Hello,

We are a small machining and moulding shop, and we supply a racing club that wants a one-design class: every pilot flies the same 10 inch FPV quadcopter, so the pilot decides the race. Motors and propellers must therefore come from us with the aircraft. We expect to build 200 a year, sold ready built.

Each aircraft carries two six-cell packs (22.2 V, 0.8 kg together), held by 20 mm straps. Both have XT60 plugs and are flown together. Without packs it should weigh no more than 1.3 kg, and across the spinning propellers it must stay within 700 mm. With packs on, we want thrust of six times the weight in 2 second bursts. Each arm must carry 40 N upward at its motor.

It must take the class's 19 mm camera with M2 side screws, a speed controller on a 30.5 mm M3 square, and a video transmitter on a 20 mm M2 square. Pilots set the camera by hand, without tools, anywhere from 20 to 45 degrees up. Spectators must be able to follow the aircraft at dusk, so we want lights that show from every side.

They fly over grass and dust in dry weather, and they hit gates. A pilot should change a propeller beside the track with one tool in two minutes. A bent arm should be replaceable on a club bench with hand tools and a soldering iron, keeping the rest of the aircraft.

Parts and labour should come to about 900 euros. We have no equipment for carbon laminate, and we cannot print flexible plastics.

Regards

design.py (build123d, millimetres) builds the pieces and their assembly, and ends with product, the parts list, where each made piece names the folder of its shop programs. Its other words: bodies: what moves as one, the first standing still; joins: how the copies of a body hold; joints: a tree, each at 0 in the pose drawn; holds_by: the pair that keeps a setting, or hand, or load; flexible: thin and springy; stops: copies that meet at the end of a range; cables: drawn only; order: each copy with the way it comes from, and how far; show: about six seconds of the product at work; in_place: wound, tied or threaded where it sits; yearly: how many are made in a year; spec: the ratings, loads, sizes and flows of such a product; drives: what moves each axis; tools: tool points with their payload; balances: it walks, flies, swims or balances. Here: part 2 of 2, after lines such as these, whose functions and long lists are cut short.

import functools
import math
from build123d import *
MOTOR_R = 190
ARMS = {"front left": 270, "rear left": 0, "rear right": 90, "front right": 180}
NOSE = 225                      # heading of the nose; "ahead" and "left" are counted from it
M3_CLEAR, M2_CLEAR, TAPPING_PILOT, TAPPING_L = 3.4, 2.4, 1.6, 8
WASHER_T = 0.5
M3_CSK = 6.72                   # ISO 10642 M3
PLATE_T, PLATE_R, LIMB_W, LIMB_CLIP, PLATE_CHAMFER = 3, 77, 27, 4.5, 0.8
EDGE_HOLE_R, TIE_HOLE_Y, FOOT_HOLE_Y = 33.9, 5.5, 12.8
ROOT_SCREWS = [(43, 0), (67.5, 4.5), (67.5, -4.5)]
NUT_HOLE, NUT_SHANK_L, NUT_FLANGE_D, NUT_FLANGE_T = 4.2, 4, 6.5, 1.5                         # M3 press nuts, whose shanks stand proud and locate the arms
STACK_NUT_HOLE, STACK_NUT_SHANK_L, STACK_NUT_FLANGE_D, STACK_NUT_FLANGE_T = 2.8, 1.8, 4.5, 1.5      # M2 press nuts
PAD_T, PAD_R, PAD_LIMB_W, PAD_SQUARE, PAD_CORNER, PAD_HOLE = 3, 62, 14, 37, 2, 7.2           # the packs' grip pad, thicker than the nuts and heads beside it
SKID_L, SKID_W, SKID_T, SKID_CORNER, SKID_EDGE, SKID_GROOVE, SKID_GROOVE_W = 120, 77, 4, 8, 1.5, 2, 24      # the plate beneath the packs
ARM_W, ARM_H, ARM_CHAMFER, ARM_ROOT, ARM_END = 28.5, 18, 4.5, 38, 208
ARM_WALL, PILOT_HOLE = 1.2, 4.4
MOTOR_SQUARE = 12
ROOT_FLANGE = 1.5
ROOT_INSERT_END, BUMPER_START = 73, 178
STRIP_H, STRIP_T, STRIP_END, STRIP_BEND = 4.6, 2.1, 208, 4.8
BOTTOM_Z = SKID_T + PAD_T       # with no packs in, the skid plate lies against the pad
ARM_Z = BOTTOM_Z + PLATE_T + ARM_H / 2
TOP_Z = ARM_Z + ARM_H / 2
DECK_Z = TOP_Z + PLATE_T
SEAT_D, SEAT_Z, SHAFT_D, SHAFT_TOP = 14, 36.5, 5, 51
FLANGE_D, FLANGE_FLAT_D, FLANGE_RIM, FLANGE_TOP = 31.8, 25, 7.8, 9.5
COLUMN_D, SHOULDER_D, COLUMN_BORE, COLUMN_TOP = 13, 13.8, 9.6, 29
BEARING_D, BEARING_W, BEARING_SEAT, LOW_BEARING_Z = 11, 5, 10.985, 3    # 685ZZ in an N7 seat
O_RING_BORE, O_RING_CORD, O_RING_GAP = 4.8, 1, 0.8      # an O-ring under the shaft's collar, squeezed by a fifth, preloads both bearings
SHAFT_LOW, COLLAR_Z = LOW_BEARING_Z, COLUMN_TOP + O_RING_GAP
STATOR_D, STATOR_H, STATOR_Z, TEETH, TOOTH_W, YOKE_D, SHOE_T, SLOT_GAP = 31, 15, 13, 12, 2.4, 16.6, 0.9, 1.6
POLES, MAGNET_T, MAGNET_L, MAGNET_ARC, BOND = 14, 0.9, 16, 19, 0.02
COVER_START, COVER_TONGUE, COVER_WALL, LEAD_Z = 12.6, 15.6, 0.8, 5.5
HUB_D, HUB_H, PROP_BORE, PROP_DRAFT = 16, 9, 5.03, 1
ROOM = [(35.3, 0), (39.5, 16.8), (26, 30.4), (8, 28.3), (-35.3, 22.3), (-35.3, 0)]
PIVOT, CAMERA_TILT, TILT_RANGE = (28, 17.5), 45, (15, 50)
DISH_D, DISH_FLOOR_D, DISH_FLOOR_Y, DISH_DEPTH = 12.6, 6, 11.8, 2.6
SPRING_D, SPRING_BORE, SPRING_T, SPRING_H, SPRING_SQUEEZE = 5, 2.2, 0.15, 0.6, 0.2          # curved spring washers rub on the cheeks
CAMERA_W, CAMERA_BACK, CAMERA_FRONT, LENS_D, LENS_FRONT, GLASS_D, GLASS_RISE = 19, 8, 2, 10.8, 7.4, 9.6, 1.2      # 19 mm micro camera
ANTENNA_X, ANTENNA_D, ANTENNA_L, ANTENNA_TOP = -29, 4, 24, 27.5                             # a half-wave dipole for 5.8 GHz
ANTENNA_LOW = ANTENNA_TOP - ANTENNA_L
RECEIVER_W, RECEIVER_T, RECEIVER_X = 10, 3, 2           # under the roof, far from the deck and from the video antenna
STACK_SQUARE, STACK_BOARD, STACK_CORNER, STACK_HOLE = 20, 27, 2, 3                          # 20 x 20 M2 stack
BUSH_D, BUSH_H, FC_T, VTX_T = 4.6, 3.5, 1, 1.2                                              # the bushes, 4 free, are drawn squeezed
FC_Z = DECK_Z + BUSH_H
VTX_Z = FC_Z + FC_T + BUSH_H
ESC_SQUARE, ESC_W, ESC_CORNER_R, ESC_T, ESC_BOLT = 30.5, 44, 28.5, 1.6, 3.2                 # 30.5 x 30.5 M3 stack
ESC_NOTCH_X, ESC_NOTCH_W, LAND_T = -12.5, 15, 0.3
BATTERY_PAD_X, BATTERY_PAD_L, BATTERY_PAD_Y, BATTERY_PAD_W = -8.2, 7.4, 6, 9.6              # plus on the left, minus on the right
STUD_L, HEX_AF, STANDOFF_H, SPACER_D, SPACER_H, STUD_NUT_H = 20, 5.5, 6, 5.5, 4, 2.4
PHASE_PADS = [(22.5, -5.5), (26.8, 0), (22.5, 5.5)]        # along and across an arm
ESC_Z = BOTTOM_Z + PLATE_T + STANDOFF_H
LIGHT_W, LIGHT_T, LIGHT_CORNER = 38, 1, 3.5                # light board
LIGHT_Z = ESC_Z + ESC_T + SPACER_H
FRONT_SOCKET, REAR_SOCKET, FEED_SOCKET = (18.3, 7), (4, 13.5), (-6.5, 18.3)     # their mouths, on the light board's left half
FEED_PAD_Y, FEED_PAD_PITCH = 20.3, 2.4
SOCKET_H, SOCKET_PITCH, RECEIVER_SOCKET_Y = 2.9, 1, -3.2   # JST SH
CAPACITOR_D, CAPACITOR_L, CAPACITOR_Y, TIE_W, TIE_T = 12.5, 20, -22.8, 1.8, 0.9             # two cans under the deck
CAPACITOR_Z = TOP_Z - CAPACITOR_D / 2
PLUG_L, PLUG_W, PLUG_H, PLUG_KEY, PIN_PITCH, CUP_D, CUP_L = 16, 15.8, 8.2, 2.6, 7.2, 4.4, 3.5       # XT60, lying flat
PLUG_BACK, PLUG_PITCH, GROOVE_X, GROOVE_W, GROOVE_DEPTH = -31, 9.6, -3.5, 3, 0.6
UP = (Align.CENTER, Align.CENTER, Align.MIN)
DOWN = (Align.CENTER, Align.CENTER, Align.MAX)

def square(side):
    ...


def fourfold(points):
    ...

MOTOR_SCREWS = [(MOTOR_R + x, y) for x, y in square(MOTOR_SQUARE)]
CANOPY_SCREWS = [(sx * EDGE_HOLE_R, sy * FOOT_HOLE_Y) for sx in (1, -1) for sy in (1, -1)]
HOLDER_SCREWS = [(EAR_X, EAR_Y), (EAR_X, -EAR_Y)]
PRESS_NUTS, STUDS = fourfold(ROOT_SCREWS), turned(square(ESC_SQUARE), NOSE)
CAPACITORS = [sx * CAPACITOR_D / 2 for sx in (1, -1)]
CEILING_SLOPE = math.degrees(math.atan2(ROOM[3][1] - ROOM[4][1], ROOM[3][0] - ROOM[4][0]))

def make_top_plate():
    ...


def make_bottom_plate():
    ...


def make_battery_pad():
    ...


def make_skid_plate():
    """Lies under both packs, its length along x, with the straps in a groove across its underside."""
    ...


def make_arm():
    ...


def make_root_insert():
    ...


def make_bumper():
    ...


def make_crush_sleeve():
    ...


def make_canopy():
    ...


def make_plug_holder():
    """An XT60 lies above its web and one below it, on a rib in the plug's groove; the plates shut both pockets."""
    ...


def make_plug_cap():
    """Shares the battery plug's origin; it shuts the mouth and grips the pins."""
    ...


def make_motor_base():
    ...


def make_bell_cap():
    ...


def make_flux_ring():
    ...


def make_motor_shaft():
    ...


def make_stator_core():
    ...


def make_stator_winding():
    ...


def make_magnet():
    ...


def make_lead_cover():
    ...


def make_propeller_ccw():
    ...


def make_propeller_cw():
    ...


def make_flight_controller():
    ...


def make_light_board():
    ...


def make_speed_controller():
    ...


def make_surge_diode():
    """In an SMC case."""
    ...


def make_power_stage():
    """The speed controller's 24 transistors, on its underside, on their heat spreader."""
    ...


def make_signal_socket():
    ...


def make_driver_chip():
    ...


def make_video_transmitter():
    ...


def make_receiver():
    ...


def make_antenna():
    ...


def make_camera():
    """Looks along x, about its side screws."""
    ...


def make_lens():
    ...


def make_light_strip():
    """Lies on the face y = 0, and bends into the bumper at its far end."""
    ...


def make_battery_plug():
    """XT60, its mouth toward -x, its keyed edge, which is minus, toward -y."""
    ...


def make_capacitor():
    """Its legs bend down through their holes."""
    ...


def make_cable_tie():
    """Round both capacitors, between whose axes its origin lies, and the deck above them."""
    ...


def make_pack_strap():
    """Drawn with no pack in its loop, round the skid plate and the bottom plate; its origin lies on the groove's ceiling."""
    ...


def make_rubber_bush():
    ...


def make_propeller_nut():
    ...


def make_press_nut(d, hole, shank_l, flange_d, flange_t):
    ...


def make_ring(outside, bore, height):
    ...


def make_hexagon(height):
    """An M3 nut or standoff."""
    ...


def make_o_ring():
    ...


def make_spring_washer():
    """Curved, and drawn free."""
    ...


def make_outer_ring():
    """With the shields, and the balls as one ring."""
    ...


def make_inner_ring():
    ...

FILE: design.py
def make_screw(d, length, head_d, head_h, key, head):
    """head: "countersunk", "button" or "cap"."""
    top = 0 if head == "countersunk" else head_h
    with BuildPart() as screw:
        if head == "countersunk":
            Cone(d / 2, head_d / 2, head_h, align=DOWN)
        else:
            Cylinder(head_d / 2, head_h, align=UP)
            fillet(screw.edges().group_by(Axis.Z)[-1], head_h * {"button": 0.85, "cap": 0.1}[head])
        Cylinder(d / 2, length, align=DOWN)
        chamfer(screw.edges().group_by(Axis.Z)[0], d / 10)
        with BuildSketch(Plane.XY.offset(top)):
            RegularPolygon(key / 2, 6, major_radius=False)
        extrude(amount=-0.6 * head_h, mode=Mode.SUBTRACT)
    return screw.part


# ================================================================ places
BODY = Rot(0, 0, NOSE)
FLIP = Rot(180, 0, 0)
ARM_AT = [Rot(0, 0, angle) for angle in ARMS.values()]
MOTOR_AT = [arm * Pos(MOTOR_R, 0, TOP_Z) for arm in ARM_AT]
PROP_AT = [motor * Pos(0, 0, SEAT_Z) * Rot(0, 0, 90) for motor in MOTOR_AT]
CANOPY_AT = BODY * Pos(0, 0, DECK_Z)
CAMERA_AT = CANOPY_AT * Pos(PIVOT[0], 0, PIVOT[1]) * Rot(0, -CAMERA_TILT, 0)
ESC_AT = BODY * Pos(0, 0, ESC_Z)
FLOOR_Z = BOTTOM_Z + PLATE_T
PLUG_HEIGHTS = [ARM_Z + s * PLUG_PITCH / 2 for s in (-1, 1)]
RECEIVER_AT = CANOPY_AT * Pos(ROOM[3][0], 0, ROOM[3][1]) * Rot(0, -CEILING_SLOPE, 0) * Pos(RECEIVER_X - ROOM[3][0], 0, 0) * Rot(0, 90, 0)

if __name__ == "__main__":
    arm, bumper, root_insert, sleeve, strip = make_arm(), make_bumper(), make_root_insert(), make_crush_sleeve(), make_light_strip()
    base, core, winding, cover = make_motor_base(), make_stator_core(), make_stator_winding(), make_lead_cover()
    cap, ring, magnet, shaft = make_bell_cap(), make_flux_ring(), make_magnet(), make_motor_shaft()
    ccw, cw, prop_nut = make_propeller_ccw(), make_propeller_cw(), make_propeller_nut()
    press_nut = make_press_nut(3, NUT_HOLE, NUT_SHANK_L, NUT_FLANGE_D, NUT_FLANGE_T)
    stack_nut = make_press_nut(2, STACK_NUT_HOLE, STACK_NUT_SHANK_L, STACK_NUT_FLANGE_D, STACK_NUT_FLANGE_T)
    outer_ring, inner_ring = make_outer_ring(), make_inner_ring()
    o_ring, washer = make_o_ring(), make_ring(6, 2.7, WASHER_T)
    standoff, spacer, stud_nut = make_hexagon(STANDOFF_H), make_ring(SPACER_D, ESC_BOLT, SPACER_H), make_hexagon(STUD_NUT_H)
    root_screw, motor_screw = make_screw(3, 25, M3_CSK, 1.86, 2, "countersunk"), make_screw(3, 25, 5.7, 1.65, 2, "button")
    bay_screw, retainer = make_screw(3, STUD_L, 5.7, 1.65, 2, "button"), make_screw(2.5, 6, 4.7, 1.4, 1.5, "button")
    stack_screw, camera_screw = make_screw(2, 14, 3.8, 2, 1.5, "cap"), make_screw(2, 6, 3.8, 2, 1.5, "cap")
    tapping_screw, spring_washer = make_screw(2, TAPPING_L, 3.8, 2, 1.5, "cap"), make_spring_washer()
    capacitor, bush, plug, chip = make_capacitor(), make_rubber_bush(), make_battery_plug(), make_driver_chip()
    plug_cap, pack_strap = make_plug_cap(), make_pack_strap()
    bearing_heights = (LOW_BEARING_Z, COLUMN_TOP - BEARING_W)
    assembly = Compound(children=[
        Pos(0, 0, BOTTOM_Z) * make_bottom_plate(),  # Bottom plate-1
        Pos(0, 0, TOP_Z) * make_top_plate(),  # Top plate-1
        Pos(0, 0, BOTTOM_Z - PAD_T) * make_battery_pad(),  # Battery pad-1
        BODY * make_skid_plate(),  # Skid plate-1
        *[BODY * Rot(0, 0, turn) * Pos(0, 0, SKID_GROOVE) * pack_strap for turn in (0, 180)],  # Pack strap
        *[a * Pos(0, 0, ARM_Z) * arm for a in ARM_AT],  # Arm
        *[a * Pos(0, 0, ARM_Z) * bumper for a in ARM_AT],  # Bumper insert
        *[a * Pos(0, 0, ARM_Z) * root_insert for a in ARM_AT],  # Root insert
        *[a * Pos(x, y, FLOOR_Z + ARM_WALL) * sleeve for a in ARM_AT for x, y in ROOT_SCREWS + MOTOR_SCREWS],  # Crush sleeve
        *[a * Pos(0, 0, ARM_Z) * Rot(roll, 0, 0) * Pos(0, ARM_W / 2) * strip for a in ARM_AT for roll in (0, 180)],  # Light strip
        *[Pos(x, y, DECK_Z) * root_screw for x, y in fourfold(ROOT_SCREWS)],  # Root screw
        *[Pos(x, y, BOTTOM_Z) * press_nut for x, y in PRESS_NUTS],  # Press nut
        *[a * Pos(x, y, FLOOR_Z) * FLIP * motor_screw for a in ARM_AT for x, y in MOTOR_SCREWS],  # Motor screw
        *[m * base for m in MOTOR_AT],  # Motor base
        *[m * core for m in MOTOR_AT],  # Stator core
        *[m * winding for m in MOTOR_AT],  # Stator winding
        *[m * cover for m in MOTOR_AT],  # Lead cover
        *[m * Pos(0, 0, z) * outer_ring for m in MOTOR_AT for z in bearing_heights],  # Bearing outer ring
        *[m * Pos(0, 0, z) * inner_ring for m in MOTOR_AT for z in bearing_heights],  # Bearing inner ring
        *[m * cap for m in MOTOR_AT],  # Bell cap
        *[m * ring for m in MOTOR_AT],  # Flux ring
        *[m * Rot(0, 0, k * 360 / POLES) * magnet for m in MOTOR_AT for k in range(POLES)],  # Magnet
        *[m * shaft for m in MOTOR_AT],  # Motor shaft
        *[m * Pos(0, 0, COLUMN_TOP + O_RING_GAP / 2) * o_ring for m in MOTOR_AT],  # Preload ring
        *[m * Pos(0, 0, SHAFT_LOW - WASHER_T) * washer for m in MOTOR_AT],  # Retaining washer
        *[m * Pos(0, 0, SHAFT_LOW - WASHER_T) * FLIP * retainer for m in MOTOR_AT],  # Retaining screw
        *[p * ccw for p in PROP_AT[0::2]],  # Propeller CCW
        *[p * cw for p in PROP_AT[1::2]],  # Propeller CW
        *[p * Pos(0, 0, HUB_H) * Rot(0, 0, 90) * prop_nut for p in PROP_AT],  # Propeller nut
        *[BODY * Pos(x, y, BOTTOM_Z) * FLIP * bay_screw for x, y in square(ESC_SQUARE)],  # Bay screw
        *[BODY * Pos(x, y, FLOOR_Z) * standoff for x, y in square(ESC_SQUARE)],  # Standoff
        ESC_AT * make_speed_controller(),  # Speed controller-1
        ESC_AT * make_power_stage(),  # Power stage-1
        ESC_AT * Pos(ESC_W / 2 - 4, 0, ESC_T) * make_signal_socket(),  # Signal socket-1
        ESC_AT * Pos(0, -16, ESC_T) * make_surge_diode(),  # Surge diode-1
        *[ESC_AT * Pos(5 + x, y, ESC_T) * chip for x, y in square(9)],  # Driver chip
        *[ESC_AT * Pos(x, y, ESC_T) * spacer for x, y in square(ESC_SQUARE)],  # Upper spacer
        BODY * Pos(0, 0, LIGHT_Z) * make_light_board(),  # Light board-1
        *[BODY * Pos(x, y, LIGHT_Z + LIGHT_T) * stud_nut for x, y in square(ESC_SQUARE)],  # Bay nut
        *[BODY * Pos(x, CAPACITOR_Y, CAPACITOR_Z) * capacitor for x in CAPACITORS],  # Capacitor
        BODY * Pos(0, -EDGE_HOLE_R, CAPACITOR_Z) * make_cable_tie(),  # Cable tie-1
        BODY * Pos(0, 0, FLOOR_Z) * make_plug_holder(),  # Plug holder-1
        *[BODY * Pos(PLUG_BACK, 0, z) * plug for z in PLUG_HEIGHTS],  # Battery plug
        *[BODY * Pos(PLUG_BACK, 0, z) * plug_cap for z in PLUG_HEIGHTS],  # Plug cap
        *[BODY * Pos(x, y, BOTTOM_Z) * FLIP * tapping_screw for x, y in HOLDER_SCREWS],  # Holder screw
        *[BODY * Pos(x, y, VTX_Z + VTX_T) * stack_screw for x, y in square(STACK_SQUARE)],  # Stack screw
        *[BODY * Pos(x, y, z) * way * bush for z, way in ((DECK_Z, Pos()), (VTX_Z, FLIP)) for x, y in square(STACK_SQUARE)],  # Rubber bush
        BODY * Pos(0, 0, FC_Z) * make_flight_controller(),  # Flight controller-1
        BODY * Pos(0, 0, VTX_Z) * make_video_transmitter(),  # Video transmitter-1
        *[BODY * Pos(x, y, TOP_Z) * stack_nut for x, y in square(STACK_SQUARE)],  # Stack nut
        CANOPY_AT * make_canopy(),  # Canopy-1
        *[BODY * Pos(x, y, TOP_Z) * FLIP * tapping_screw for x, y in CANOPY_SCREWS],  # Canopy screw
        CANOPY_AT * Pos(ANTENNA_X, 0, ANTENNA_LOW) * make_antenna(),  # Video antenna-1
        RECEIVER_AT * make_receiver(),  # Receiver-1
        CAMERA_AT * make_camera(),  # Camera-1
        CAMERA_AT * make_lens(),  # Camera lens-1
        *[CAMERA_AT * Rot(-s * 90, 0, 0) * Pos(0, 0, DISH_FLOOR_Y) * spring_washer for s in (1, -1)],  # Spring washer
        *[CAMERA_AT * Rot(-s * 90, 0, 0) * Pos(0, 0, DISH_FLOOR_Y + SPRING_H - SPRING_SQUEEZE) * camera_screw for s in (1, -1)],  # Camera screw
    ])


# ================================================================ product
def copies(piece, k, each=1):
    """The names of a piece's copies on arm k."""
    return [f"{piece}-{k * each + n + 1}" for n in range(each)]


def every(piece, count):
    return copies(piece, 0, count)


def point(place, *xyz):
    return [round(v, 3) for v in (place * Pos(*xyz)).position]


def way(place, *xyz):
    return [round(v, 4) for v in ((place * Pos(*xyz)).position - place.position).normalized()]


def cable(d, colour, place, *stations):
    return {"d": d, "finish": f"{colour} rubber", "through": [["frame", point(place, *at), way(place, *heading)] for at, heading in stations]}


# 16 AWG in thin FEP (UL1332, 200 C), three of which fit the lead cover; 12 AWG in silicone; 28 AWG
PHASE_D, BATTERY_LEAD_D, CORE_D, COAX_D = 2.2, 4.4, 0.8, 1
AHEAD, BACK, LEFT, RIGHT, RISE, FALL = (1, 0, 0), (-1, 0, 0), (0, 1, 0), (0, -1, 0), (0, 0, 1), (0, 0, -1)
LAND_Z = ESC_Z + ESC_T + LAND_T
PHASE_Z = LAND_Z + PHASE_D / 2
LIGHT_LEAD_Z = LIGHT_Z + LIGHT_T + SOCKET_H / 2
INNER_SCREW, OUTER_SCREWS = ROOT_SCREWS[0][0], ROOT_SCREWS[1][0]


def phase_lead(place, n):
    """From the stator out under the cover, down through the bumper, and back along the tube between the sleeves."""
    y, high, turn = n * PHASE_D, TOP_Z + LEAD_Z, ARM_END - 0.5
    low = PHASE_Z if n else PHASE_Z - PHASE_D                   # the middle one lies under the other two
    bend = (high - low) / 2
    return cable(PHASE_D, "black", place, ((MOTOR_R + COVER_START - 0.2, y, high), AHEAD), ((turn, y, high), AHEAD), ((turn + bend, y, high - bend), FALL),
                 ((turn, y, low), BACK), ((MOTOR_R + MOTOR_SQUARE / 2 + 2, n * 1.6, low), BACK), ((BUMPER_START, n * 1.6, low), BACK), ((ROOT_INSERT_END + 5, n * 8.7, PHASE_Z), BACK),
                 ((OUTER_SCREWS - 3, n * 8.7, PHASE_Z), BACK), ((INNER_SCREW, n * 7 or 4.3, PHASE_Z), BACK), ((*PHASE_PADS[n + 1], PHASE_Z), BACK))


def light_lead(front, hand, side, pole):
    """From the strip's tip in the bumper back along the tube's side, and over the motor leads to its arm's socket. hand: 1 on the left, -1 on the right."""
    z, lane, pin = ARM_Z + 1.1 * (1 - 2 * pole), side * 10.5, side * (1.5 - pole) * SOCKET_PITCH
    tip_x, tip_y = STRIP_END + STRIP_BEND + STRIP_T / 2, side * (ARM_W / 2 - STRIP_BEND)
    arm, high = Rot(0, 0, 45 if front else 135), LIGHT_LEAD_Z + 1.5 - pole * SOCKET_PITCH
    stations = [(point(arm, *at), way(arm, *heading)) for at, heading in (
        ((tip_x, tip_y, z), (0, -side, 0)), ((tip_x - 3.5, tip_y - side * 3.5, z), BACK), ((MOTOR_R + MOTOR_SQUARE / 2 + 2, lane, z), BACK), ((ARM_ROOT - ROOT_FLANGE, lane, z), BACK))]
    if front:
        x, y = FRONT_SOCKET
        bay = [((22.5, 23, high), (1, -2, 0)), ((25.5, 14, high), RIGHT)] if side > 0 else [((28, 11, high - 1), (-1, -1, 0.3))]
        bay += [((x + 3, y + pin, LIGHT_LEAD_Z), BACK), ((x, y + pin, LIGHT_LEAD_Z), BACK)]
    else:
        x, y = REAR_SOCKET
        bay = [((-23, 17, high), (3, 2, 0)), ((-12, 21, high + 1), AHEAD)] if side > 0 else [((-15, 26, high), (1, -2, 0.5)), ((-9, 22.4, high + 1), AHEAD)]
        bay += [((x - pin - 4, 21.7 - 0.7 * side, high + 1), AHEAD), ((x - pin, y + 3, LIGHT_LEAD_Z), RIGHT), ((x - pin, y, LIGHT_LEAD_Z), RIGHT)]
    return cable(CORE_D, ("red", "black")[pole], BODY, *(((u, hand * v, w), (a, hand * b, c)) for (u, v, w), (a, b, c) in stations + bay))


def feed_lead(pole):
    """From its pad, in a loop up to the light board's feed socket."""
    (x, y), low = FEED_SOCKET, LAND_Z + CORE_D / 2
    return cable(CORE_D, "red" if pole > 0 else "black", BODY, ((x + pole * FEED_PAD_PITCH / 2, FEED_PAD_Y, low), LEFT), ((x + pole * SOCKET_PITCH, FEED_PAD_Y + 6, (low + LIGHT_LEAD_Z) / 2), RISE),
                 ((x + pole * SOCKET_PITCH / 2, y + 3, LIGHT_LEAD_Z), RIGHT), ((x + pole * SOCKET_PITCH / 2, y, LIGHT_LEAD_Z), RIGHT))


def ribbon(cores, ways, hand, *stations):
    """Cores side by side from the socket's first pin on: supply, ground, then signals. hand: 1 if that pin lies on the left, -1 on the right."""
    return [cable(CORE_D, ("red", "black", "grey")[min(n, 2)], BODY, *(((x, y + hand * ((ways - 1) / 2 - n) * SOCKET_PITCH, z), heading) for (x, y, z), heading in stations))
            for n in range(cores)]


def battery_lead(level, pole):
    """In an S-bend, which takes up the plug's play, to the top of its pad; the upper plug's leads lie outside the lower one's."""
    y, z = pole * (PIN_PITCH / 2 + level * (BATTERY_LEAD_D + 0.5)), LAND_Z + BATTERY_LEAD_D / 2
    return cable(BATTERY_LEAD_D, "red" if pole > 0 else "black", BODY, ((PLUG_BACK + CUP_L, pole * PIN_PITCH / 2, PLUG_HEIGHTS[level]), AHEAD),
                 ((BATTERY_PAD_X - 2.3, y, z), AHEAD), ((BATTERY_PAD_X + 3, y, z), AHEAD))


ESC_SOCKET_Z, FC_SOCKET_Z, VTX_SOCKET_Z = ESC_Z + ESC_T + SOCKET_H / 2, FC_Z - SOCKET_H / 2, VTX_Z + VTX_T + 1
STACK_EDGE = STACK_BOARD / 2
COAX_BEND, COAX_LOOP_Z = 3.5, VTX_SOCKET_Z + 4.5
RECEIVER_SOCKET = (BODY.inverse() * RECEIVER_AT * Pos(RECEIVER_T / 2, -2.4, -4.6)).position
# Supply: two 6S packs (22.2 V, 25.2 V full), charged alike and always flown together, in parallel on two XT60 plugs. The packs are the pilot's
#   Battery rail, 12 A in a hover, 95 A at rated torque: four 12 AWG leads to the speed controller's two pads, with 2 x 1000 uF, its ceramic bank and its TVS diode across them.
#     The speed controller limits the rail to the plugs' 2 x 60 A, and lets a burst of 190 A pass for 3 s at most, which warms a contact (0.55 milliohm, 1 J/K) by 15 K.
#     It has no fuse, which would drop the aircraft; the flight controller warns of low voltage.
#   Motors, 33 A rated and 52 A peak each: one 65 A channel of the speed controller and three soldered 16 AWG leads; it senses position from the windings and brakes through them.
#   12 V, 1.2 A: step-down converter on the light board, fed with 0.75 A through a two-way plug and a 1.5 A fuse; a four-way plug for each arm's two strips, on 28 AWG leads.
#   5 V, 1 A: step-down converter on the flight controller behind a 1 A fuse, fed through a seven-core ribbon (battery, ground, four throttle lines, current).
#     The throttle lines are two-way DShot, and bring back each motor's speed and temperature.
#     It supplies the video transmitter by a four-way ribbon (5 V, ground, serial pair), and that the camera by its coaxial lead; both are dead without a pack.
#   4.6 V, 0.2 A: from the 5 V rail or from USB, through a diode each; for the receiver, by a four-way ribbon, and the 3.3 V regulator.
#     A TVS array at the USB socket clamps its data pair and its 5 V.
#   3.3 V, 0.1 A: linear regulator on the flight controller, for processor, gyro and accelerometer.
#   Leads end at their sockets, with their plugs and the sleeves on their solder joints left undrawn
#   Stop: the radio's arming switch or loss of the link takes the throttle lines to zero; pulling the plugs isolates all.
cables = [
    *[phase_lead(a, n) for a in ARM_AT for n in (-1, 0, 1)],
    *[light_lead(front, hand, side, pole) for front in (True, False) for hand in (1, -1) for side in (1, -1) for pole in (0, 1)],
    *[battery_lead(level, pole) for level in (0, 1) for pole in (1, -1)],
    feed_lead(1), feed_lead(-1),
    *ribbon(7, 8, 1, ((ESC_W / 2 - 3, 0, ESC_SOCKET_Z), AHEAD), ((ESC_W / 2 + 5, 0, ESC_SOCKET_Z), AHEAD), ((31, 0, ESC_SOCKET_Z + 3), RISE), ((28, 0, TOP_Z - 3), BACK),
            ((25.5, 0, TOP_Z), RISE), ((22, 0, FC_SOCKET_Z), BACK), ((STACK_EDGE, 0, FC_SOCKET_Z), BACK)),
    *ribbon(4, 4, -1, ((-STACK_EDGE, 0, FC_SOCKET_Z), BACK), ((-19, 2.2, (FC_SOCKET_Z + VTX_SOCKET_Z) / 2), RISE), ((-12.5, 3.4, VTX_SOCKET_Z), AHEAD)),
    *ribbon(4, 4, 1, (tuple(RECEIVER_SOCKET), BACK), ((-18, RECEIVER_SOCKET_Y - 4, DECK_Z + 20), BACK), ((-25, RECEIVER_SOCKET_Y - 4, DECK_Z + 13), FALL),
            ((-18, RECEIVER_SOCKET_Y - 1, FC_Z + FC_T + SOCKET_H / 2), AHEAD), ((-STACK_EDGE, RECEIVER_SOCKET_Y, FC_Z + FC_T + SOCKET_H / 2), AHEAD)),
    # The antenna's lead turns up again over the deck's rear window.
    cable(COAX_D, "black", BODY, ((ANTENNA_X, 0, DECK_Z + ANTENNA_LOW), FALL), ((ANTENNA_X + COAX_BEND, 0, DECK_Z + ANTENNA_LOW - COAX_BEND), AHEAD),
          ((ANTENNA_X + 2 * COAX_BEND, 0, DECK_Z + ANTENNA_LOW), RISE), ((-17, -2, VTX_SOCKET_Z), (4, -1, 0)), ((-12, -3, VTX_SOCKET_Z), AHEAD)),
    # The camera's lead lies in a loop over the transmitter, which gives for the whole tilt and lets it be plugged before the canopy is down.
    {"d": COAX_D, "finish": "black rubber", "through": [
        ["camera", point(CAMERA_AT, -CAMERA_BACK, 3, 5), way(CAMERA_AT, *BACK)],
        *cable(COAX_D, "black", BODY, ((7, 3, COAX_LOOP_Z), BACK), ((3, 7, COAX_LOOP_Z), LEFT), ((7, 11, COAX_LOOP_Z), AHEAD),
               ((18, 3, VTX_SOCKET_Z), RIGHT), ((12, -3, VTX_SOCKET_Z), BACK))["through"]]},
]

ROTORS = [f"{name} rotor" for name in ARMS]
PROPELLERS = ["Propeller CCW-1", "Propeller CW-1", "Propeller CCW-2", "Propeller CW-2"]
CAMERA = ["Camera-1", "Camera lens-1"]
SPEED_CONTROLLER = ["Speed controller-1", "Power stage-1", "Signal socket-1", "Surge diode-1", *every("Driver chip", 4)]
ABOVE, BELOW = [0, 0, 1], [0, 0, -1]


def put(names, side=None, travel=30):
    return {"put": names, "from": side, "travel": travel} if side else {"put": names}


def arm_steps(k):
    n, out, left = k + 1, way(ARM_AT[k], *AHEAD), way(ARM_AT[k], 0, 1, 0)
    sleeves, strips = copies("Crush sleeve", k, 7), copies("Light strip", k, 2)
    bearings = list(zip(copies("Bearing outer ring", k, 2), copies("Bearing inner ring", k, 2)))
    return [
        # The ring is pressed on with retaining compound, and the magnets are bonded between the fingers.
        # Then the bell is balanced to G2.5 with epoxy putty inside the ring's skirt; the O-ring grips the shaft.
        {"group": f"bell {n}", "steps": [put([f"Bell cap-{n}"]), put([f"Motor shaft-{n}"], BELOW), put([f"Flux ring-{n}"], BELOW),
                                         put(copies("Magnet", k, POLES), BELOW), put([f"Preload ring-{n}"], BELOW)]},
        # The retaining screw clamps its washer on the shaft's end, and not on the bearings.
        {"group": f"motor {n}", "steps": [put([f"Motor base-{n}"]), put(list(bearings[0]), BELOW, 12), put(list(bearings[1]), ABOVE, 12),
                                          put([f"Stator core-{n}", f"Stator winding-{n}"], ABOVE), put([f"Lead cover-{n}"], out, 10), put([f"@bell {n}"], ABOVE, 35),
                                          put([f"Retaining washer-{n}"], BELOW, 10), put([f"Retaining screw-{n}"], BELOW, 12)]},
        {"group": f"bumper {n}", "steps": [put([f"Bumper insert-{n}"]), put(sleeves[3:], ABOVE, 20)]},
        {"group": f"root {n}", "steps": [put([f"Root insert-{n}"]), put(sleeves[:3], ABOVE, 20)]},
        # The motor's and the strips' leads go through the loose bumper, then down the empty tube; the root insert is threaded on their ends and pushed in last.
        {"group": f"arm {n}", "steps": [put([f"Arm-{n}"]), put([f"@bumper {n}"], out, 35), put([f"@motor {n}"], ABOVE, 15), put(copies("Motor screw", k, 4), BELOW),
                                        put(strips[:1], left, 10), put(strips[1:], [-v for v in left], 10), put([f"@root {n}"], [-v for v in out], 40)]},
    ]


def tapped(d, pitch, start, end):
    return {"male": False, "d": d, "pitch": pitch, "from": list(start), "to": list(end)}


ESC_NAME = "4-in-1 brushless speed controller 65 A 25.2 V with current limit and TVS diode, 30.5 x 30.5"
STATOR_NAME = "wound brushless motor stator 3115, 12 slots, 900 KV, 22.2 V 52 A"
CAMERA_NAME = "micro FPV camera 19 mm, 5 V 1 W"
TAPPING_SCREW = {"bought": "hex socket self-tapping screw 2 x 8", "material": "steel", "finish": "blackened steel", "grams": 0.3,
                 "threads": [{"male": True, "d": 2, "pitch": -0.8, "from": [0, 0, 0], "to": [0, 0, -TAPPING_L]}]}
MATT_BLACK, ANODISED, BLACK_STEEL = "#161617 plastic", "black anodised", "blackened steel"

product = {
    "name": "10 inch racing quadcopter",
    "yearly": 200,
    "pieces": {
        "Bottom plate": {"folder": "bottom_plate", "material": "aluminium 7075-T6", "finish": ANODISED},
        "Top plate": {"folder": "top_plate", "material": "aluminium 7075-T6", "finish": ANODISED},
        "Arm": {"folder": "arm", "material": "aluminium 6061-T6", "finish": ANODISED},
        "Battery pad": {"folder": "battery_pad", "material": "rubber EPDM", "finish": "black rubber"},
        "Bumper insert": {"folder": "bumper_insert", "material": "TPU", "finish": MATT_BLACK},
        "Root insert": {"folder": "root_insert", "material": "TPU", "finish": MATT_BLACK},
        "Canopy": {"folder": "canopy", "material": "PA12", "finish": MATT_BLACK},
        "Plug holder": {"folder": "plug_holder", "material": "PA12", "finish": MATT_BLACK},
        "Plug cap": {"folder": "plug_cap", "material": "TPU", "finish": "#c8322b plastic"},
        "Skid plate": {"folder": "skid_plate", "material": "PA6", "finish": MATT_BLACK},
        "Lead cover": {"folder": "lead_cover", "material": "TPU", "finish": MATT_BLACK},
        "Crush sleeve": {"folder": "crush_sleeve", "material": "aluminium 6061-T6", "finish": "aluminium"},
        "Motor base": {"folder": "motor_base", "material": "aluminium 7075-T6", "finish": ANODISED,
                       "threads": [tapped(3, 0.5, (x, y, 0), (x, y, FLANGE_TOP)) for x, y in square(MOTOR_SQUARE)]},
        "Bell cap": {"folder": "bell_cap", "material": "aluminium 7075-T6", "finish": ANODISED},
        "Flux ring": {"folder": "flux_ring", "material": "structural steel S355", "finish": "black paint"},
        "Motor shaft": {"folder": "motor_shaft", "material": "stainless steel 420", "finish": "stainless steel"},
        "Propeller CCW": {"folder": "propeller_ccw", "material": "PA6-GF30", "finish": "#6c6c6e plastic"},
        "Propeller CW": {"folder": "propeller_cw", "material": "PA6-GF30", "finish": "#6c6c6e plastic"},
        "Flight controller": {"folder": "flight_controller", "material": "FR4", "finish": "black plastic"},
        "Light board": {"folder": "light_board", "material": "FR4", "finish": "black plastic"},
        "Stator core": {"bought": STATOR_NAME, "material": "electrical steel M270-35A", "finish": "steel", "grams": 38},
        "Stator winding": {"bought": STATOR_NAME, "material": "copper", "finish": "copper", "grams": 28},
        "Magnet": {"bought": "neodymium arc magnet N52SH 16 x 5.5 x 0.9", "finish": "nickel", "grams": 0.6},
        "Bearing outer ring": {"bought": "BEARING 685"},
        "Bearing inner ring": {"bought": "BEARING 685"},
        "Preload ring": {"bought": f"ORING {O_RING_BORE}x{O_RING_CORD}"},
        "Retaining washer": {"bought": "ISO7089 M2.5"},
        "Retaining screw": {"bought": "ISO7380 M2.5x6"},
        "Propeller nut": {"bought": "flanged nylon-insert lock nut M5, low", "material": "steel", "finish": "#4c4c4e paint", "grams": 1.3,
                          "threads": [tapped(5, 0.8, (0, 0, 0), (0, 0, 4.7))]},
        "Motor screw": {"bought": "ISO7380 M3x25", "finish": BLACK_STEEL},
        "Root screw": {"bought": "ISO10642 M3x25", "finish": BLACK_STEEL},
        "Press nut": {"bought": "knurled flanged press nut M3, shank 4 long", "material": "steel", "finish": BLACK_STEEL, "grams": 0.55,
                      "threads": [tapped(3, 0.5, (0, 0, -NUT_FLANGE_T), (0, 0, NUT_SHANK_L))]},
        "Light strip": {"bought": "COB LED strip in silicone, blue, 12 V 1.8 W, self-adhesive", "material": "silicone", "finish": "#4a9cf5 plastic", "grams": 2.5},
        "Speed controller": {"bought": ESC_NAME, "material": "FR4", "finish": "#b9a27c plastic", "grams": 17},
        "Power stage": {"bought": ESC_NAME, "finish": "black plastic", "grams": 4},
        "Signal socket": {"bought": ESC_NAME, "finish": "black plastic", "grams": 0.3},
        "Surge diode": {"bought": ESC_NAME, "finish": "black plastic", "grams": 0.2},
        "Driver chip": {"bought": ESC_NAME, "finish": "black plastic", "grams": 0.1},
        "Bay screw": {"bought": "ISO7380 M3x20", "finish": BLACK_STEEL},
        "Standoff": {"bought": "nylon hexagon standoff M3 x 6", "material": "PA6", "finish": "black plastic", "grams": 0.14, "threads": [tapped(3, 0.5, (0, 0, 0), (0, 0, STANDOFF_H))]},
        "Upper spacer": {"bought": "nylon spacer 3.2 x 5.5 x 4", "material": "PA6", "finish": "black plastic", "grams": 0.07},
        "Bay nut": {"bought": "self-locking nylon nut M3", "material": "PA6", "finish": "black plastic", "grams": 0.06, "threads": [tapped(3, 0.5, (0, 0, 0), (0, 0, STUD_NUT_H))]},
        "Capacitor": {"bought": "low-ESR polymer capacitor 1000 uF 35 V, 12.5 x 20", "finish": "black plastic", "grams": 4},
        "Cable tie": {"bought": "cable tie 1.8 mm", "material": "PA6", "finish": "black plastic", "grams": 0.1, "flexible": True},
        "Pack strap": {"bought": "hook-and-loop strap 20 x 250 with buckle", "material": "PA6", "finish": "black plastic", "grams": 6, "flexible": True},
        "Battery plug": {"bought": "XT60 male connector, 60 A", "material": "PA6", "finish": "black plastic", "grams": 3.5},
        "Holder screw": TAPPING_SCREW,
        "Canopy screw": TAPPING_SCREW,
        "Stack screw": {"bought": "ISO4762 M2x14", "finish": BLACK_STEEL},
        "Stack nut": {"bought": "knurled flanged press nut M2", "material": "steel", "finish": BLACK_STEEL, "grams": 0.2,
                      "threads": [tapped(2, 0.4, (0, 0, -STACK_NUT_FLANGE_T), (0, 0, STACK_NUT_SHANK_L))]},
        "Rubber bush": {"bought": "silicone damping bush M2", "material": "silicone", "finish": "black rubber", "grams": 0.06},
        "Video transmitter": {"bought": "digital video transmitter 5.8 GHz, 5 V 3 W, 20 x 20", "finish": "#2c2c2e plastic", "grams": 6},
        "Video antenna": {"bought": "sleeve dipole antenna 5.8 GHz, U.FL", "finish": "black plastic", "grams": 0.6},
        "Receiver": {"bought": "radio receiver 2.4 GHz with ceramic antenna, 5 V 0.3 W", "finish": "black plastic", "grams": 0.5},
        "Camera": {"bought": CAMERA_NAME, "finish": "black plastic", "grams": 7,
                   "threads": [tapped(2, 0.4, (0, s * CAMERA_W / 2, 0), (0, s * (CAMERA_W / 2 - 4.5), 0)) for s in (1, -1)]},
        "Camera lens": {"bought": CAMERA_NAME, "material": "glass", "finish": "#26282e plastic", "grams": 0.2},
        "Spring washer": {"bought": "curved spring washer 2.2 x 5 x 0.15, 0.6 free, 60 N a mm", "material": "spring steel", "finish": BLACK_STEEL, "grams": 0.02, "flexible": True},
        "Camera screw": {"bought": "ISO4762 M2x6", "finish": BLACK_STEEL},
    },
    "bodies": {
        "frame": ["Bottom plate-1"],
        **{rotor: [*(f"{piece}-{k + 1}" for piece in ("Motor shaft", "Bell cap", "Flux ring", "Preload ring", "Retaining washer", "Retaining screw", "Propeller nut")),
                   PROPELLERS[k], *copies("Magnet", k, POLES), *copies("Bearing inner ring", k, 2)] for k, rotor in enumerate(ROTORS)},
        "camera": CAMERA + every("Spring washer", 2) + every("Camera screw", 2),
    },

    "joins": [
        *[[nut, "Bottom plate-1", "press"] for nut in every("Press nut", len(PRESS_NUTS))],
        *[[nut, "Top plate-1", "press"] for nut in every("Stack nut", 4)],
        *[[f"{a}-{n}", f"{b}-{n}", how] for n in (1, 2, 3, 4) for a, b, how in (
            ("Motor shaft", "Bell cap", "press"), ("Flux ring", "Bell cap", "press"), ("Stator core", "Motor base", "glue"), ("Lead cover", "Motor base", "glue"),
            ("Bumper insert", "Arm", "press"), ("Root insert", "Arm", "press"))],
        *[[sleeve, f"{'Root insert' if n < len(ROOT_SCREWS) else 'Bumper insert'}-{k + 1}", "press"] for k in range(4) for n, sleeve in enumerate(copies("Crush sleeve", k, 7))],
        *[[copy, f"{holder}-{k + 1}", how] for k in range(4) for piece, each, holder, how in (
            ("Magnet", POLES, "Flux ring", "glue"), ("Bearing outer ring", 2, "Motor base", "press"), ("Light strip", 2, "Arm", "glue")) for copy in copies(piece, k, each)],
        *[[can, "Speed controller-1", "solder"] for can in every("Capacitor", 2)],
        *[["Cable tie-1", copy, "tie"] for copy in (*every("Capacitor", 2), "Top plate-1")],
        ["Battery pad-1", "Bottom plate-1", "glue"],
        *[[strap, plate, "tie"] for strap in every("Pack strap", 2) for plate in ("Skid plate-1", "Bottom plate-1")],
        *[[f"Plug cap-{n}", f"Battery plug-{n}", "press"] for n in (1, 2)],
        ["Video antenna-1", "Canopy-1", "glue"],
        ["Receiver-1", "Canopy-1", "glue"],     # foam tape, as the light strips have their own tape
        *[[screw, nut, "glue"] for screw, nut in zip(every("Root screw", 12), every("Press nut", len(PRESS_NUTS)))],
        *[[screw, f"{holder}-{k + 1}", "glue"] for k in range(4) for piece, each, holder in (("Motor screw", 4, "Motor base"), ("Retaining screw", 1, "Motor shaft"))
          for screw in copies(piece, k, each)],
        *[[screw, nut, "glue"] for screw, nut in zip(every("Stack screw", 4), every("Stack nut", 4))],
        *[[screw, "Camera-1", "glue"] for screw in every("Camera screw", 2)],
    ],
    "joints": [
        *[{"name": rotor, "type": "hinge", "on": "frame", "moves": rotor, "at": point(MOTOR_AT[k], 0, 0, STATOR_Z), "axis": ABOVE} for k, rotor in enumerate(ROTORS)],
        {"name": "camera tilt", "type": "hinge", "on": "frame", "moves": "camera", "at": point(CAMERA_AT, 0, 0, 0), "axis": way(BODY, 0, -1, 0),
         "range": [angle - CAMERA_TILT for angle in TILT_RANGE], "holds_by": ["Spring washer-1", "Canopy-1"]},      # 12 N a spring, 10 N mm in all; at 15 degrees the funnel hides the foot of the view
    ],
    "stops": [{"joint": "camera tilt", "at": angle - CAMERA_TILT, "between": ["Camera-1", "Canopy-1"]} for angle in TILT_RANGE],
    # 0.0106 N m an ampere at 900 KV; 20,000 rpm unloaded on six cells.
    # A propeller gives 4.9 N in a hover (6,000 rpm, 0.08 N m), 21 N at rated torque (12,500 rpm) and 33 N at the peak (15,700 rpm).
    "drives": [{"joint": rotor, "by": [f"Stator core-{k + 1}", f"Flux ring-{k + 1}"], "rated": 0.35, "peak": 0.55, "speed": 120000} for k, rotor in enumerate(ROTORS)],
    "tools": [{"on": "Bottom plate-1", "at": [0, 0, BOTTOM_Z - PAD_T], "payload_kg": 0.8}],
    "balances": True,
    "cables": cables,
    "order": [
        *[step for k in range(4) for step in arm_steps(k)],
        # On the bench, the battery leads are soldered into the plugs' cups and onto the controller's pads; both groups then go in together.
        {"group": "power", "steps": [put(SPEED_CONTROLLER), put(["Capacitor-1"], ABOVE, 15), put(["Capacitor-2"], ABOVE, 15)]},
        {"group": "plugs", "steps": [put(["Plug holder-1"]), put(["Battery plug-1"], BELOW, 12), put(["Battery plug-2"], ABOVE, 12)]},
        {"group": "pod", "steps": [put(["Canopy-1"]), put(["Receiver-1"], BELOW, 30), put(["Video antenna-1"], BELOW),
                                   {"put": CAMERA, "path": [point(BODY, -8, 0, -8), point(BODY, 0, 0, -30)]},
                                   *(put([f"{piece}-{n}"], way(BODY, 0, side, 0), 15) for n, side in ((1, 1), (2, -1)) for piece in ("Spring washer", "Camera screw"))]},
        {"group": "deck", "steps": [put(["Top plate-1"]), put(every("Stack nut", 4), BELOW, 10),
                                    put(copies("Rubber bush", 0, 4), ABOVE, 15), put(["Flight controller-1"], ABOVE, 15), put(copies("Rubber bush", 1, 4), ABOVE, 15),
                                    put(["Video transmitter-1"], ABOVE, 15), put(every("Stack screw", 4), ABOVE, 20), put(["@pod"], ABOVE, 20), put(every("Canopy screw", 4), BELOW, 12)]},
        # The standoffs lock the bay screws to the plate as studs, on which the boards drop.
        put(["Bottom plate-1"]), put(every("Press nut", len(PRESS_NUTS)), BELOW, 10), put(every("Bay screw", 4), BELOW, 25), put(every("Standoff", 4), ABOVE, 20),
        put(["@power", "@plugs"], ABOVE, 20), put(every("Holder screw", 2), BELOW, 15), put(["Battery pad-1"], BELOW, 10),
        # Each arm drops on its three press nuts, with its tip on a rest; its leads are soldered while the controller lies open.
        *[put([f"@arm {n}"], ABOVE, 20) for n in (1, 2, 3, 4)],
        put(every("Upper spacer", 4), ABOVE, 15), put(["Light board-1"], ABOVE, 15), put(every("Bay nut", 4), ABOVE, 10),
        # The lights' plugs go in from above; the ribbon's loop lets it be plugged before the deck is down.
        put(["@deck"], ABOVE, 20), put(every("Root screw", 12), ABOVE), {"put": ["Cable tie-1"], "in_place": "tied"},
        put(every("Plug cap", 2), way(BODY, *BACK), 15), put(["Skid plate-1"], BELOW, 20), {"put": every("Pack strap", 2), "in_place": "tied"},
        put(PROPELLERS, ABOVE, 20), put(every("Propeller nut", 4), ABOVE, 10),
    ],
    "show": [
        {"light": True, "seconds": 0.5},
        {"move": {"camera tilt": -25}, "seconds": 0.8},
        {"move": {"camera tilt": 0}, "seconds": 0.7},
        {"move": {rotor: 1800 * (-1) ** k for k, rotor in enumerate(ROTORS)}, "seconds": 4, "steady": True},
    ],
    "spec": {
        "grams": 1170,
        "volts": 22.2,
        # The arms' rating, over the 33 N of a burst
        "loads": [{"on": f"Motor base-{k + 1}", "newtons": 40, "way": ABOVE, "at": point(MOTOR_AT[k], 0, 0, FLANGE_TOP)} for k in range(4)],
    },
}
